**Hand-over after the visit to the bench drill maker**

They build bench drilling machines and sell large hand-held drills beside them. They want a keyless drill chuck for both, because keys get lost or left in the chuck. We should plan for 10,000 a year.

- **Tools:** plain round shanks from 3 to 16 mm, clockwise drilling only. No tapping and no reverse work.
- **Grip:** after a hand twist of 5 N m, a 3 mm shank must hold 2 N m. A 16 mm drill in steel must hold 20 N m.
- **Release:** by bare hand, with no more than 6 N m, even after the hardest drilling.
- **Spindle:** it has no lock, so the operator has only the chuck itself to hold while tightening.
- **Mount:** B16 short taper to ISO 239 / DIN 238, 15.733 mm at the mouth, taper 1:20. Their arbor is 24 mm long.
- **Room:** at most 60 mm in diameter, and 120 mm long with the jaws as far out as they go.
- **Mass:** at most 1.3 kg, for the sake of the hand-held drills.
- **Run-out:** under 0.2 mm on a ground pin.
- **Surroundings:** steel chips and cutting oil fall on it all day. Their repairers want to open it, clean it and change the jaws.
- **Cost:** about 28 euros to make, or they will stay with keyed chucks.

As to means, we have what any chuck and toolholder firm has: presses, grinders, lathes, machining centres, broaching and heat treatment in house. Foundries, forges, plastics moulders, sinter shops, platers, spring makers and bearing stockists are all within reach.

---

**What the two shanks ask for**

The 3 mm shank and the 16 mm shank pull in different directions. The small one has hardly any radius for friction to work on, so it needs a high force from a weak hand. The large one must hold 20 N m, and that sizes the load path.

I take friction as 0.10 on greased faces and 0.15 between jaw and shank. Three jaws sliding down a cone centre any round shank, so the first question is what pushes them.

A central screw can push all three at once. M10 x 1.5 would take 0.37 of the greatest torque to release, or 7.3 N m after 20, and the brief allows 6. So I make the thread steeper, with 2 mm of pitch on 10.5 mm. The odd diameter keeps the thread's root clear of a 7.8 mm neck, and its taps and gauges are made to order. The pitch diameter is 9.20 mm and the lead angle 4.0 degrees. Greased thread friction is worth 6.6 degrees, so the screw needs 4.60 x tan 10.6° = 0.86 N mm per newton. A 5 N m twist gives 5.8 kN.

If the hand alone set the grip, that force would hold about 13.2 N m on 16 mm, which is too little. So I make the thread left-hand. In clockwise drilling the cut holds the drill, jaws and screw back while the body runs on, and this feeds the screw forward. Grip then rises with torque. At 20 N m the screw pushes 20,000 / 0.86, or about 23.3 kN, and that is the load for everything else. M12 x 1.75 would be stronger but needs 0.91 N mm per newton, which weakens the hand's grip, and 7.6 N m to release after 20.

**The cone angle against the length**

On a 21 degree half-angle, each newton from the screw gives 1 / tan(21° + 5.7°) - 0.1 = 1.89 N of total jaw pressure. After a 5 N m twist a 3 mm shank holds 5,800 x 1.89 x 0.15 x 1.5 mm = 2.5 N m. Self-tightening starts where the shank's friction overtakes the thread's, at about 6 mm. Smaller shanks live on the hand's preload.

A 30 degree cone would be shorter, but the 3 mm shank drops to 1.7 N m. A 15 degree cone grips harder but needs 26.5 mm of stroke instead of 18.5. Each millimetre of stroke costs two of length, one for the screw to come out and one for it to go back in. The chuck would grow from 106.5 to 122.5 mm with the jaws out, past the limit. I stay at 21 degrees.

**Turning under 23 kN**

The sleeve that carries the cone must turn on the body while the whole clamping force tries to pull it off forwards. A plain greased collar at 18 mm radius would eat 1.8 N mm per newton, more than twice what the thread takes. The hand would then raise only about 1.9 kN and a 3 mm shank would hold 0.8 N m. So I use balls: 18 of 6 mm on a 36 mm circle, with three quarters of a ball left free.

The races have a radius of 3.15 mm, and each is centred 0.1 mm past the balls across and along, so they bear at 48 degrees. Each ball carries 23,300 / 18 / sin 48° = 1.7 kN.

The balls have to get in somehow. A filling hole in a one-piece sleeve would break the loaded track, and the repairers could not open the chuck. I split it instead into a sleeve with the cone and a shell with an unbroken groove, joined by M45 x 1. A ground pilot with 0.02 mm of play centres the joint, because a thread does not. The sleeve's thinnest loaded wall, between 45.4 and about 50 mm, has 345 mm² and sees 68 MPa.

**Leading the jaws, both ways**

A guide inside the cone carries the jaws round. Six ridges on its nose sit in six V-grooves in the sleeve's mouth. The jaws' T-shaped feet run in radial T-slots in the screw's head, so turning the sleeve turns the screw.

For opening I consider springs between the jaws, but chips would clog them. Instead the screw pulls the jaws back by their feet, and ribs along the jaws ride up inclined steps in the guide, which spread them. The range comes out at 2.5 to 16.7 mm. The screw's head stops on the guide's floor at one end and on the body at the other, with its tip 2.5 mm short of the arbor.

**Diameter and mass**

A solid cylinder of 60 x 100 mm weighs 2.2 kg, so the mass limit bites before the diameter limit. I build outwards from the jaws. Fully open, their heels reach about 22 mm from the axis. The recess round them is 45.4 mm, and a 2.3 mm wall and the knurl bring the outside to 51 mm.

With no spindle lock, the other hand needs something fixed to the body. A knurled ring, pressed on a serrated stub, gives it that. The arbor socket lies right beneath, so the ring grips only on two bands 2 mm wide, 0.03 mm tight. Its skirt overlaps the shell by 1.2 mm to keep chips off the rear gap.

**Materials and routes at 10,000 a year**

Body, sleeve, shell and guide need hard running faces on a tough core, so they are 16MnCr5, turned from bar and case hardened. Forgings would still need turning all over, so they do not help the 28 euros. Faces that must run true to each other are ground in one holding, which asks for reliefs where the wheel runs out.

The screw is 42CrMo4, hardened throughout to about 50 HRC. Its neck of 7.8 mm has 47.8 mm², so it takes 487 MPa of compression and 215 MPa of shear from 20 N m. Together that is 610 MPa against a yield of about 1,400.

The cost aim settles two pieces. The ring carries only hand torque, so it is free-cutting steel, turned and left soft. The 30,000 jaws are sawn from drawn flat bar of O1, milled, hardened and ground. The balls are bought.

**Putting it together**

1. The screw goes into the guide from behind, and the jaws slide in from the side with their feet in the T-slots.
2. The body is screwed onto the stem.
3. The sleeve comes on from the front and takes the ridges.
4. The balls sit in grease in the shell's groove. The shell passes over the body from behind and screws into the sleeve.
5. The ring is pressed on last, with a pin between the jaws backing the screw.

**Check against the brief**

- **Shanks 3 to 16 mm:** met, 2.5 to 16.7 mm.
- **2 N m on 3 mm:** 2.5 N m by calculation when greased, but about 1.6 when the grease has gone. To be tested, and it makes greasing a service duty. The 1.6 is a miss and stays open, with the same cure as for release below.
- **20 N m on 16 mm:** to be tested. The narrowest margin is at the sides of the screw's T-slots, where the heels bend the head. I estimate up to 740 MPa at 20 N m against a fatigue limit near 840.
- **Release within 6 N m:** to be tested by bare hand after 20 N m. When greased, release takes tan(6.59° - 3.96°) / tan(6.59° + 3.96°) = 0.247 of the greatest torque, so 4.9 N m after 20. With the grease gone and thread friction at 0.15 it takes 0.42 of that, or 8.4 N m, so it too hangs on regular greasing; without it the hardest jobs need a two-handed twist or a strap wrench, which the brief does not allow. Before production, either the thread, cone and T-slots get a lasting dry-film lubricant, not in the model yet, that keeps friction between about 0.09 and 0.11 (much below that, 20 N m would overload the screw's T-slots), or the drill maker has to accept a fixed greasing interval. That choice is still open. The thread locks only down to a friction of 0.060, where M10 x 1.5 would lock down to 0.046, so its hold under vibration has to be tested as well.
- **No spindle lock:** the ring gives the second hand its hold. Its grip on the stub is to be tested; I estimate 22 N m at the loosest fit, against 4.9 for release, or 8.4 with the grease gone.
- **B16, 24 mm arbor:** met, with a socket of 15.733 mm at the mouth and 1:20, and with 26.5 mm free at full opening.
- **60 x 120 mm:** met, 51 x 106.5 mm.
- **1.3 kg:** met, 1.1 kg.
- **Run-out under 0.2 mm:** to be tested. The body's lands have 0.05 mm of play. On a 3 mm shank only about 8 mm of each jaw's back lies on the cone, so that is the size to watch.
- **Chips and oil:** to be tested. There is no seal, only close gaps and the skirt, and the mouth is open between the jaws.
- **Opening for repair:** met. Unscrewing the sleeve frees the guide, jaws and screw. The body and balls also need the ring pulled off.
- **28 euros:** not costed. Material, machining, heat treatment and assembly have to be priced at 10,000 a year before the design is fixed.

With no lock, reverse running can loosen the grip. The brief excludes it, and the instructions must say so.

design.py (build123d, millimetres) builds the pieces and their assembly, and ends with product, the parts list, where each made piece names the folder of its shop programs. Its other words: bodies: what moves as one, the first standing still; joins: how the copies of a body hold; joints: a tree, each at 0 in the pose drawn; holds_by: the pair that keeps a setting, or hand, or load; stops: copies that meet at the end of a range; loops: pins that close a linkage; couples: gears, screws, belts and cables; order: each copy with the way it comes from, and how far; show: about six seconds of the product at work; stands: false if it is held, hung or bolted down; mounted: what a wall, door or bench holds; along: threaded on before the wire is fixed; part_of: the larger machine; yearly: how many are made in a year; spec: the ratings, loads, sizes and flows of such a product; lead: screwed in along its way; tolerances: datums, sizes and fits that matter, by piece.

FILE: design.py
"""Keyless self-tightening drill chuck, 3 to 16 mm, with a B16 socket."""
from math import cos, radians, sin, tan

from build123d import *


# Each piece's z runs along the chuck's axis toward the machine; a size ending in _Z counts from the nose face.
EDGE, FINE_EDGE, ROOT_R = 0.5, 0.2, 0.8

# Diamond knurl of sleeve and ring: two sets of grooves at 45 degrees, 1 mm apart, between plain rims
GRIP_D, RIM_D, KNURL_TEETH, KNURL_STEP, KNURL_DEPTH = 51, 50.4, 110, 1.45, 0.5

# Sleeve
SLEEVE_D, NOSE_D, SEAM_D = 49.8, 40.2, 49.2
SLEEVE_L, NOSE_L, NOSE_R = 51.3, 14.7, 1
GRIP_Z, GRIP_END_Z = 21.8, 50.8
SEAT_ANGLE = 21
SLOPE = tan(radians(SEAT_ANGLE))
MOUTH_D, MOUTH_L = 24, 2
RECESS_D, RECESS_END_Z = 45.4, 36  # room for the jaws' heels and run-out of seat and thread
RIDGES, VEE_TIP_R, VEE_SIDE, VEE_ROOT_R = 6, 13.7, 4, 0.5  # drive grooves

# Shell: screwed into the sleeve, M45 x 1 right-hand, and centred by a ground pilot; no working torque crosses this joint
NECK_D, SHOULDER_Z, NECK_Z = 46, 57, 59
SHELL_Z, SHELL_END_Z, BORE_D, BORE_END_Z, JOURNAL_D = 37, 79.4, 36, 60, 29.5
JOINT_D, JOINT_PITCH, JOINT_RELIEF_D, JOINT_RELIEF_L = 45, 1, 43.4, 2
PILOT_D, PILOT_Z, PILOT_PLAY = 45.5, 47.5, 0.02
SEAT_END_D = JOINT_D - JOINT_PITCH

# Thrust row between the body's flange and an unbroken groove in the shell
BALLS, BALL_D, RACE_R, RACE_Z = 18, 6, 3.15, 54.5
RACE_SHIFT = 0.1  # each race is centred so far past the balls, across and along, so they bear at 48 degrees

# Jaws
JAWS, JAW_OUT, JAW_TIP_H, JAW_W, RIB_W, RIB_T = 3, 4.5, 6.5, 5.4, 7, 2
BITE_W, BEVEL_ANGLE, CROWN_R = 1, 30, 12
JAW_L, JAW_H, JAW_PLAY = 26.5, 13.5, 0.03
FOOT_L, FOOT_NECK_L, FOOT_NECK_W = 1.8, 2.5, 3

# Jaw guide
GUIDE_L, GUIDE_D, GUIDE_LAND_D, GUIDE_LAND_L = 47.4, 35, 35.9, 9
GUIDE_PLAY, SPIGOT_L, RIDGE_PLAY, RIDGE_D, RIDGE_ROOT_R = 0.05, 7, 0.12, 26.6, 2.2
THROAT_D, CHAMBER_D, FLOOR_Z = 16.5, 27.2, 13.5
SLOT_W, SLOT_L, SLOT_DEPTH, STEP_W, STEP_DEPTH = 5.6, 34.5, 13.5, 7.4, 2.2  # with room for quench movement

# Drive screw, 10.5 x 2 left-hand with 60 degree flanks, steep enough to release by hand; nearly one diameter stays engaged
# on a 3 mm shank, and fully open it ends 2.5 short of the arbor.
# Thread, T-slots, seat and balls are greased (friction 0.1): shanks above 6 mm tighten the chuck, the hand does for smaller ones.
THREAD_D, PITCH, STEM_L, RELIEF_D, RELIEF_L = 10.5, 2, 29, 7.8, 3
HEAD_D, HEAD_L = 27, 10
HEAD_ROOT_R = (THREAD_D - RELIEF_D) / 2  # the largest that enters the mouth of the body's thread
TEE_W, TEE_L, TEE_NECK_W, TEE_DEPTH = 6, 2, 3.4, 4

# Body
BACK_Z, STUB_D, STUB_END_D, STUB_CHAMFER = 97.5, 26.6, 23.2, 1.2
SERRATIONS, SERRATION_DEPTH = 104, 0.35  # straight knurl of 0.8 pitch, DIN 82
SERRATION_L = 16
BODY_Z, LAND_Z, LAND_PLAY, BOSS_D = 42, 47.5, 0.05, 24
LAND_D, REAR_LAND_D = BORE_D - LAND_PLAY, JOURNAL_D - LAND_PLAY
WAIST_D, WAIST_END_Z, WAIST_RAMP = 28.5, 70, 2
SOCKET_D, SOCKET_TAPER, SOCKET_L = 15.733, 0.05, 24.5  # B16 to ISO 239 / DIN 238
RUNOUT_D, RUNOUT_L, RUNOUT_RAMP = 15.2, 2.5, 1

# Holding ring: its skirt covers the end of the shell
RING_Z, RING_L, RING_FRONT_L, RING_GRIP_L, RING_R = 78.2, 16, 1.2, 11.6, 2
SKIRT_D, SKIRT_L = 46.4, 2
# It is pressed lightly on the serration's ground crests by two narrow bands, so that the socket beneath stays straight.
RING_FIT, RING_LIMIT, RING_LEAD, RING_BAND, RING_RELIEF_D = 0.03, 0.01, 1.5, 2, 36
RING_BORE_D, STUB_Z = STUB_D - RING_FIT, RING_Z + SKIRT_L

JAW_ROLL = 13
HEAD_Z = JAW_L - JAW_OUT - TEE_DEPTH
TO_SHUT, TO_OPEN = HEAD_Z - FLOOR_Z, BODY_Z - HEAD_Z - HEAD_L  # the jaws then stand at 2.5 and 16.7 mm

# On the seat's line behind the mouth: x runs up the seat, z points out of it.
SEAT_PLANE = Plane((MOUTH_D / 2, 0, MOUTH_L), x_dir=(SLOPE, 0, 1), z_dir=(1, 0, -SLOPE))
# Square to the jaw's back, on its crown at the tip.
BACK_PLANE = Plane((JAW_TIP_H, 0, 0), x_dir=(1, 0, -SLOPE), z_dir=(SLOPE, 0, 1))


def seat_z(d):
    """Where the conical seat has the diameter d."""
    return MOUTH_L + (d - MOUTH_D) / 2 / SLOPE


def half_section(*corners, origin=0):
    """Corners given as (diameter, z), as points of the half section."""
    return [(d / 2, z - origin) for d, z in corners]


def corners_of(section, *corners, origin=0):
    """The vertices of a half section at the given (diameter, z)."""
    return [section.vertices().sort_by_distance(point)[0] for point in half_section(*corners, origin=origin)]


def mouth_outline(play=0):
    """The sleeve's mouth with its six V-grooves; with play, the guide's nose with its ridges."""
    with BuildSketch() as outline:
        Circle(MOUTH_D / 2 - play)
        with PolarLocations(VEE_TIP_R - VEE_SIDE * sin(radians(45)), RIDGES, 180 / RIDGES):
            Rectangle(VEE_SIDE - 2 * play, VEE_SIDE - 2 * play, rotation=45)
    return outline.sketch


def knurl(length):
    """A band of four-sided teeth: on a grid of half teeth, points and hollows take turns."""
    rows, columns = round(2 * length / KNURL_STEP), 2 * KNURL_TEETH
    grid = [[Vector(GRIP_D / 2 - KNURL_DEPTH * ((row + k) % 2), 0, row * KNURL_STEP / 2).rotate(Axis.Z, 360 * k / columns)
             for k in range(columns)] for row in range(rows + 1)]
    flanks = [Face(Wire.make_polygon([grid[row][k], grid[row][beside % columns], grid[next_row][k]]))
              for row in range(rows + 1) for k in range(row % 2, columns, 2)
              for beside in (k - 1, k + 1) for next_row in (row - 1, row + 1) if 0 <= next_row <= rows]
    rims = [Wire.make_circle(GRIP_D / 2 - 3 * KNURL_DEPTH, Plane.XY.offset(grid[row][0].Z)) for row in (0, -1)]
    ends = [Face(Wire.make_polygon(grid[row]), [rims[row]]) for row in (0, -1)]
    return Solid(Shell([*flanks, *ends, Face.extrude(rims[0].edge(), (0, 0, grid[-1][0].Z))]))


def make_sleeve():
    seat_end_z = seat_z(SEAT_END_D)
    with BuildPart() as sleeve:
        with BuildSketch(Plane.XZ) as section:
            Polygon(half_section(
                (MOUTH_D, 0), (NOSE_D, 0), (SLEEVE_D, NOSE_L), (SLEEVE_D, GRIP_Z - EDGE), (RIM_D, GRIP_Z), (SLEEVE_D, GRIP_Z),
                (SLEEVE_D, GRIP_END_Z), (RIM_D, GRIP_END_Z), (SEAM_D, SLEEVE_L), (PILOT_D, SLEEVE_L), (PILOT_D, PILOT_Z - EDGE),
                (JOINT_D, PILOT_Z - 2 * EDGE), (JOINT_D, RECESS_END_Z + EDGE), (RECESS_D, RECESS_END_Z),
                (RECESS_D, seat_end_z), (SEAT_END_D, seat_end_z), (MOUTH_D, MOUTH_L)), align=None)
            fillet(corners_of(section, (NOSE_D, 0)), NOSE_R)
            fillet(corners_of(section, (RECESS_D, seat_end_z)), EDGE)
            chamfer(corners_of(section, (PILOT_D, SLEEVE_L)), EDGE)
        revolve(axis=Axis.Z)
        with BuildSketch() as mouth:
            add(mouth_outline())
            fillet(mouth.vertices().sort_by_distance((0, 0, 0))[-RIDGES:], VEE_ROOT_R)
        extrude(amount=SPIGOT_L, mode=Mode.SUBTRACT)
        with Locations((0, 0, GRIP_Z)):
            add(knurl(GRIP_END_Z - GRIP_Z))
    return sleeve.part


def make_shell():
    pilot_d, relief_z, lead = PILOT_D - PILOT_PLAY, PILOT_Z - JOINT_RELIEF_L, (JOINT_D - JOINT_RELIEF_D) / 2
    with BuildPart() as shell:
        with BuildSketch(Plane.XZ) as section:
            Polygon(half_section(
                (BORE_D, SHELL_Z), (JOINT_RELIEF_D, SHELL_Z), (JOINT_D, SHELL_Z + lead), (JOINT_D, relief_z - lead),
                (JOINT_RELIEF_D, relief_z), (JOINT_RELIEF_D, PILOT_Z - lead), (pilot_d, PILOT_Z), (pilot_d, SLEEVE_L),
                (SEAM_D, SLEEVE_L), (SLEEVE_D, SLEEVE_L + EDGE), (SLEEVE_D, SHOULDER_Z), (NECK_D, NECK_Z), (NECK_D, SHELL_END_Z),
                (JOURNAL_D, SHELL_END_Z), (JOURNAL_D, BORE_END_Z), (BORE_D, BORE_END_Z), origin=SHELL_Z), align=None)
            chamfer(corners_of(section, (BORE_D, SHELL_Z), (NECK_D, SHELL_END_Z), (JOURNAL_D, SHELL_END_Z),
                               (JOURNAL_D, BORE_END_Z), origin=SHELL_Z), EDGE)
            fillet(corners_of(section, (pilot_d, SLEEVE_L), origin=SHELL_Z), EDGE)
            fillet(corners_of(section, (SLEEVE_D, SHOULDER_Z), (NECK_D, NECK_Z), (BORE_D, BORE_END_Z), origin=SHELL_Z), ROOT_R)
            with Locations((BORE_D / 2 - RACE_SHIFT, RACE_Z - RACE_SHIFT - SHELL_Z)):
                Circle(RACE_R, mode=Mode.SUBTRACT)
        revolve(axis=Axis.Z)
    return shell.part


def make_body():
    small_d, taper_z, floor_z = SOCKET_D - SOCKET_TAPER * SOCKET_L, BACK_Z - SOCKET_L, BACK_Z - SOCKET_L - RUNOUT_L
    race_d, race_z = BORE_D + 2 * RACE_SHIFT, RACE_Z + RACE_SHIFT
    with BuildPart() as body:
        with BuildSketch(Plane.XZ) as section:
            Polygon(half_section(
                (THREAD_D, BODY_Z), (BOSS_D, BODY_Z), (BOSS_D, LAND_Z), (LAND_D, LAND_Z), (LAND_D, race_z),
                (race_d - 2 * RACE_R, race_z), (WAIST_D, race_z + WAIST_RAMP), (WAIST_D, WAIST_END_Z - WAIST_RAMP),
                (REAR_LAND_D, WAIST_END_Z), (REAR_LAND_D, STUB_Z), (STUB_D, STUB_Z), (STUB_D, BACK_Z - STUB_CHAMFER),
                (STUB_END_D, BACK_Z), (SOCKET_D, BACK_Z), (small_d, taper_z), (RUNOUT_D, taper_z - RUNOUT_RAMP),
                (RUNOUT_D, floor_z), (THREAD_D, floor_z), origin=BODY_Z), align=None)
            chamfer(corners_of(section, (LAND_D, LAND_Z), (SOCKET_D, BACK_Z), origin=BODY_Z), EDGE)
            chamfer(corners_of(section, (REAR_LAND_D, STUB_Z), origin=BODY_Z), FINE_EDGE)
            fillet(corners_of(section, (BOSS_D, LAND_Z), (STUB_D, STUB_Z), (RUNOUT_D, floor_z), origin=BODY_Z), EDGE)
            with Locations((race_d / 2, race_z - BODY_Z)):
                Circle(RACE_R, mode=Mode.SUBTRACT)
        revolve(axis=Axis.Z)
        with BuildSketch(Plane.XY.offset(BACK_Z - BODY_Z)):  # the serration bites into the holding ring
            with PolarLocations(STUB_D / 2, SERRATIONS, 180 / SERRATIONS):
                RegularPolygon(SERRATION_DEPTH, 4)
        extrude(amount=-SERRATION_L, mode=Mode.SUBTRACT)
    return body.part


def make_holding_ring():
    grip_end, relief, relief_end = RING_FRONT_L + RING_GRIP_L, SKIRT_L + RING_LEAD + RING_BAND, RING_L - RING_BAND
    with BuildPart() as ring:
        with BuildSketch(Plane.XZ) as section:
            Polygon(half_section(
                (SKIRT_D, 0), (RIM_D, 0), (RIM_D, RING_FRONT_L), (SLEEVE_D, RING_FRONT_L), (SLEEVE_D, grip_end), (RIM_D, grip_end),
                (RIM_D, RING_L), (RING_BORE_D, RING_L), (RING_BORE_D, relief_end), (RING_RELIEF_D, relief_end),
                (RING_RELIEF_D, relief), (RING_BORE_D, relief), (RING_BORE_D, SKIRT_L + RING_LEAD),
                (RING_BORE_D + 2 * EDGE, SKIRT_L), (SKIRT_D, SKIRT_L)), align=None)
            chamfer(corners_of(section, (RIM_D, 0)), EDGE)
            fillet(corners_of(section, (RIM_D, RING_L)), RING_R)
        revolve(axis=Axis.Z)
        with Locations((0, 0, RING_FRONT_L)):
            add(knurl(RING_GRIP_L))
    return ring.part


def make_jaw_guide():
    land_z = GUIDE_L - GUIDE_LAND_L
    with BuildPart() as guide:
        with BuildSketch(Plane.XZ) as section:
            Polygon(half_section(
                (THROAT_D, 0), (RIDGE_D, 0), (RIDGE_D, seat_z(RIDGE_D + 2 * GUIDE_PLAY)),
                (GUIDE_D, seat_z(GUIDE_D + 2 * GUIDE_PLAY)), (GUIDE_D, land_z - 2 * EDGE), (GUIDE_LAND_D, land_z),
                (GUIDE_LAND_D, GUIDE_L), (CHAMBER_D, GUIDE_L), (CHAMBER_D, FLOOR_Z), (THROAT_D, FLOOR_Z)), align=None)
            chamfer(section.vertices().group_by(Axis.Y)[-1], EDGE)
            chamfer(section.vertices().group_by(Axis.Y)[0].sort_by(Axis.X)[0], EDGE)
            fillet(section.vertices().sort_by_distance((CHAMBER_D / 2, FLOOR_Z))[0], ROOT_R)
        revolve(axis=Axis.Z)
        with BuildSketch() as round_nose:  # what is cut away leaves the six ridges
            Circle(GUIDE_D / 2)
            add(mouth_outline(RIDGE_PLAY), mode=Mode.SUBTRACT)
            fillet(round_nose.vertices().sort_by_distance((0, 0, 0))[:2 * RIDGES], RIDGE_ROOT_R)
        extrude(amount=SPIGOT_L, mode=Mode.SUBTRACT)
        seats = [Plane(place * SEAT_PLANE.location) for place in PolarLocations(0, JAWS)]
        with BuildSketch(*seats):
            SlotCenterToCenter(2 * SLOT_L, SLOT_W)
        extrude(amount=SLOT_DEPTH, both=True, mode=Mode.SUBTRACT)
        with BuildSketch(*seats):  # the steps lift the jaws by their ribs as the chuck opens
            Rectangle(2 * SLOT_L, STEP_W)
        extrude(amount=STEP_DEPTH, both=True, mode=Mode.SUBTRACT)
    return guide.part


def make_drive_screw():
    end, lead = HEAD_L + STEM_L, (THREAD_D - RELIEF_D) / 2
    with BuildPart() as screw:
        with BuildSketch(Plane.XZ) as section:
            Polygon(half_section(
                (0, 0), (HEAD_D, 0), (HEAD_D, HEAD_L), (RELIEF_D, HEAD_L), (RELIEF_D, HEAD_L + RELIEF_L),
                (THREAD_D, HEAD_L + RELIEF_L + lead), (THREAD_D, end - lead), (RELIEF_D, end), (0, end)), align=None)
            chamfer(section.vertices().group_by(Axis.X)[-1], EDGE)
            fillet(section.vertices().sort_by_distance((RELIEF_D / 2, HEAD_L))[0], HEAD_ROOT_R)
        revolve(axis=Axis.Z)
        with BuildSketch():  # three T-slots that meet on the axis
            with PolarLocations(HEAD_D / 4, JAWS):
                SlotCenterToCenter(HEAD_D / 2, TEE_NECK_W)
        extrude(amount=TEE_DEPTH, mode=Mode.SUBTRACT)
        with BuildSketch(*[Plane(place * Plane.YZ.location) for place in PolarLocations(0, JAWS)]):
            with Locations((0, TEE_DEPTH - TEE_L / 2)):  # half-round sides, since the jaws' heels bend the floor
                SlotCenterToCenter(TEE_W, TEE_L)
        extrude(amount=HEAD_D / 2, mode=Mode.SUBTRACT)
    return screw.part


def jaw_section():
    """The T-section square to the jaw's crowned back."""
    with BuildSketch() as section:
        Rectangle(2 * JAW_L, JAW_W)
        Rectangle(2 * RIB_T, RIB_W)
        with Locations((-CROWN_R, 0)):
            Circle(CROWN_R, mode=Mode.INTERSECT)
    return section.sketch


def make_jaw():
    bevel = (RIB_W - BITE_W) / 2 * tan(radians(BEVEL_ANGLE))
    with BuildPart() as jaw:
        with BuildSketch():  # the gripping land lies on x = 0
            Polygon((0, -BITE_W / 2), (bevel, -RIB_W / 2), (JAW_H, -RIB_W / 2),
                    (JAW_H, RIB_W / 2), (bevel, RIB_W / 2), (0, BITE_W / 2), align=None)
        extrude(amount=JAW_L)
        with BuildSketch(BACK_PLANE):
            add(jaw_section())
        extrude(amount=2 * JAW_L, both=True, mode=Mode.INTERSECT)
        with BuildSketch(Plane.XY.offset(JAW_L - FOOT_L)):  # two grooves leave the T-foot
            Rectangle(2 * JAW_H, RIB_W)
            Rectangle(2 * JAW_H, FOOT_NECK_W, mode=Mode.SUBTRACT)
        extrude(amount=-FOOT_NECK_L, mode=Mode.SUBTRACT)
    return jaw.part


def make_ball():
    with BuildPart() as ball:
        Sphere(BALL_D / 2)
    return ball.part


# The chuck's axis is level, with the nose toward -x.
CHUCK = Pos(0, 0, GRIP_D / 2) * Rot(0, 90, 0) * Rot(0, 0, -90 - JAW_ROLL)
BITE_R = MOUTH_D / 2 - (MOUTH_L + JAW_OUT) * SLOPE - JAW_TIP_H - JAW_PLAY
JAW_PLACES = [CHUCK * Pos(0, 0, -JAW_OUT) * place for place in PolarLocations(BITE_R, JAWS)]
BALL_PLACES = [CHUCK * Pos(0, 0, RACE_Z) * place for place in PolarLocations(BORE_D / 2, BALLS)]

if __name__ == "__main__":
    jaw, ball = make_jaw(), make_ball()
    assembly = Compound(children=[
        CHUCK * Pos(0, 0, BODY_Z) * make_body(),  # Body-1
        CHUCK * Pos(0, 0, RING_Z) * make_holding_ring(),  # Holding ring-1
        CHUCK * make_sleeve(),  # Sleeve-1
        CHUCK * Pos(0, 0, SHELL_Z) * make_shell(),  # Shell-1
        CHUCK * make_jaw_guide(),  # Jaw guide-1
        CHUCK * Pos(0, 0, HEAD_Z) * make_drive_screw(),  # Drive screw-1
        *[place * jaw for place in JAW_PLACES],  # Jaw
        *[place * ball for place in BALL_PLACES],  # Ball
    ])

CENTRE, REARWARD, FORWARD = [0, 0, GRIP_D / 2], [1, 0, 0], [-1, 0, 0]
JAW_PLANES = {n: Plane(place) for n, place in enumerate(JAW_PLACES, 1)}
SHUT_TURN, OPEN_TURN = 360 * TO_SHUT / PITCH, -360 * TO_OPEN / PITCH
ALONG_SEAT = 1 / cos(radians(SEAT_ANGLE))
TORQUE, THRUST = 20, 23300  # N m of a 16 mm drill in steel, and the newtons to which it winds the greased screw

product = {
    "name": "Keyless drill chuck, 3 to 16 mm, B16",
    "yearly": 10000,
    "part_of": "drilling machine",
    "stands": False,
    "mounted": ["Body-1"],  # wedged on the B16 arbor of the machine
    "pieces": {  # the threads of body and screw are left-hand, but are listed without their hand
        "Body": {"folder": "body", "material": "case-hardening steel 16MnCr5", "finish": "blackened steel",
                 "threads": [{"male": False, "d": THREAD_D, "pitch": PITCH, "from": [0, 0, 0],
                              "to": [0, 0, BACK_Z - SOCKET_L - RUNOUT_L - BODY_Z]}]},
        "Holding ring": {"folder": "holding_ring", "material": "free-cutting steel 11SMnPb30", "finish": "blackened steel"},
        "Sleeve": {"folder": "sleeve", "material": "case-hardening steel 16MnCr5", "finish": "blackened steel",
                   "threads": [{"male": False, "d": JOINT_D, "pitch": JOINT_PITCH, "from": [0, 0, RECESS_END_Z],
                                "to": [0, 0, PILOT_Z - EDGE]}]},
        "Shell": {"folder": "shell", "material": "case-hardening steel 16MnCr5", "finish": "blackened steel",
                  "threads": [{"male": True, "d": JOINT_D, "pitch": JOINT_PITCH, "from": [0, 0, 0],
                               "to": [0, 0, PILOT_Z - JOINT_RELIEF_L - SHELL_Z]}]},
        "Jaw guide": {"folder": "jaw_guide", "material": "case-hardening steel 16MnCr5", "finish": "blackened steel"},
        "Drive screw": {"folder": "drive_screw", "material": "alloy steel 42CrMo4", "finish": "steel",
                        "threads": [{"male": True, "d": THREAD_D, "pitch": PITCH, "from": [0, 0, HEAD_L + RELIEF_L],
                                     "to": [0, 0, HEAD_L + STEM_L]}]},
        "Jaw": {"folder": "jaw", "material": "tool steel O1", "finish": "bright steel"},
        "Ball": {"bought": f"BALL {BALL_D}"},
    },
    "bodies": {"body": ["Body-1", "Holding ring-1"], "sleeve": ["Sleeve-1", "Shell-1", "Jaw guide-1"],
               "screw": ["Drive screw-1"], **{f"jaw {n}": [f"Jaw-{n}"] for n in JAW_PLANES}},
    "joins": [["Holding ring-1", "Body-1", "press"]],
    "tolerances": {  # the light press fit stays tight at both limits
        "Holding ring": {"features": [{"at": [RING_BORE_D / 2, 0, z], "size": [-RING_LIMIT, RING_LIMIT]}
                                      for z in (SKIRT_L + RING_LEAD + RING_BAND / 2, RING_L - RING_BAND / 2)]},
        "Body": {"features": [{"at": [STUB_D / 2, 0, BACK_Z - SERRATION_L / 2 - BODY_Z], "size": "js6"}]},
    },
    "joints": [
        {"name": "tighten", "type": "hinge", "on": "body", "moves": "sleeve", "at": [RACE_Z, 0, GRIP_D / 2],
         "axis": REARWARD, "range": [OPEN_TURN, SHUT_TURN], "holds_by": ["Drive screw-1", "Body-1"]},  # 4 degrees of lead lock even when greased
        {"name": "feed", "type": "slide", "on": "sleeve", "moves": "screw", "at": [HEAD_Z, 0, GRIP_D / 2],
         "axis": FORWARD, "range": [-TO_OPEN, TO_SHUT]},
        *[{"name": f"jaw {n}", "type": "slide", "on": "sleeve", "moves": f"jaw {n}",
           "at": plane.from_local_coords((JAW_TIP_H, 0, 0)), "axis": -(plane.z_dir + plane.x_dir * SLOPE).normalized(),
           "range": [-TO_OPEN * ALONG_SEAT, TO_SHUT * ALONG_SEAT]} for n, plane in JAW_PLANES.items()],
    ],
    "couples": [{"follows": "feed", "drive": "tighten", "ratio": PITCH / 360, "left": True,
                 "between": ["Drive screw-1", "Body-1"]}],
    "loops": [{"between": ["screw", f"jaw {n}"], "type": "slot", "along": plane.x_dir, "axis": plane.y_dir,
               "at": plane.from_local_coords((JAW_H / 4, 0, JAW_L - FOOT_L / 2))} for n, plane in JAW_PLANES.items()],
    "stops": [{"joint": "feed", "at": TO_SHUT, "between": ["Drive screw-1", "Jaw guide-1"]},
              {"joint": "feed", "at": -TO_OPEN, "between": ["Drive screw-1", "Body-1"]}],
    "order": [
        {"put": ["Jaw guide-1"]},
        {"put": ["Drive screw-1"], "from": REARWARD, "travel": GUIDE_L},
        *[{"put": [f"Jaw-{n}"], "from": plane.x_dir, "travel": GUIDE_D / 2} for n, plane in JAW_PLANES.items()],
        {"put": ["Body-1"], "from": REARWARD, "travel": STEM_L, "lead": -PITCH, "at": CENTRE},
        {"put": ["Sleeve-1"], "from": FORWARD, "travel": BACK_Z},
        {"group": "thrust row", "steps": [  # grease keeps the balls in their groove
            {"put": ["Shell-1"]},
            *[{"put": [f"Ball-{n}"], "path": [Plane(place).x_dir * -BALL_D, Vector(FORWARD) * BORE_D]}
              for n, place in enumerate(BALL_PLACES, 1)]]},
        {"put": ["@thrust row"], "from": REARWARD, "travel": BACK_Z - SHELL_Z, "lead": JOINT_PITCH, "at": CENTRE},
        {"put": ["Holding ring-1"], "from": REARWARD, "travel": 2 * RING_L},  # a pin between the jaws backs the screw
    ],
    "show": [{"move": {"tighten": OPEN_TURN}, "seconds": 2.5}, {"move": {"tighten": SHUT_TURN}, "seconds": 3},
             {"move": {"tighten": 0}, "seconds": 1}],
    "spec": {
        "size": [BACK_Z + JAW_OUT, GRIP_D, GRIP_D], "grams": 1100,
        "mates": [["Body-1", "B16 chuck"]],
        "work": [{"drive": "tighten", "by": "hand", "out": "feed", "travel": TO_OPEN + TO_SHUT, "newtons": 4500}],
        "loads": [{"joint": "tighten", "newton_metres": TORQUE},
                  *[{"on": copy, "newtons": THRUST, "way": way, "at": [HEAD_Z + TEE_DEPTH, 0, GRIP_D / 2]}
                    for copy, way in (("Drive screw-1", REARWARD), ("Sleeve-1", FORWARD))]],
    },
}
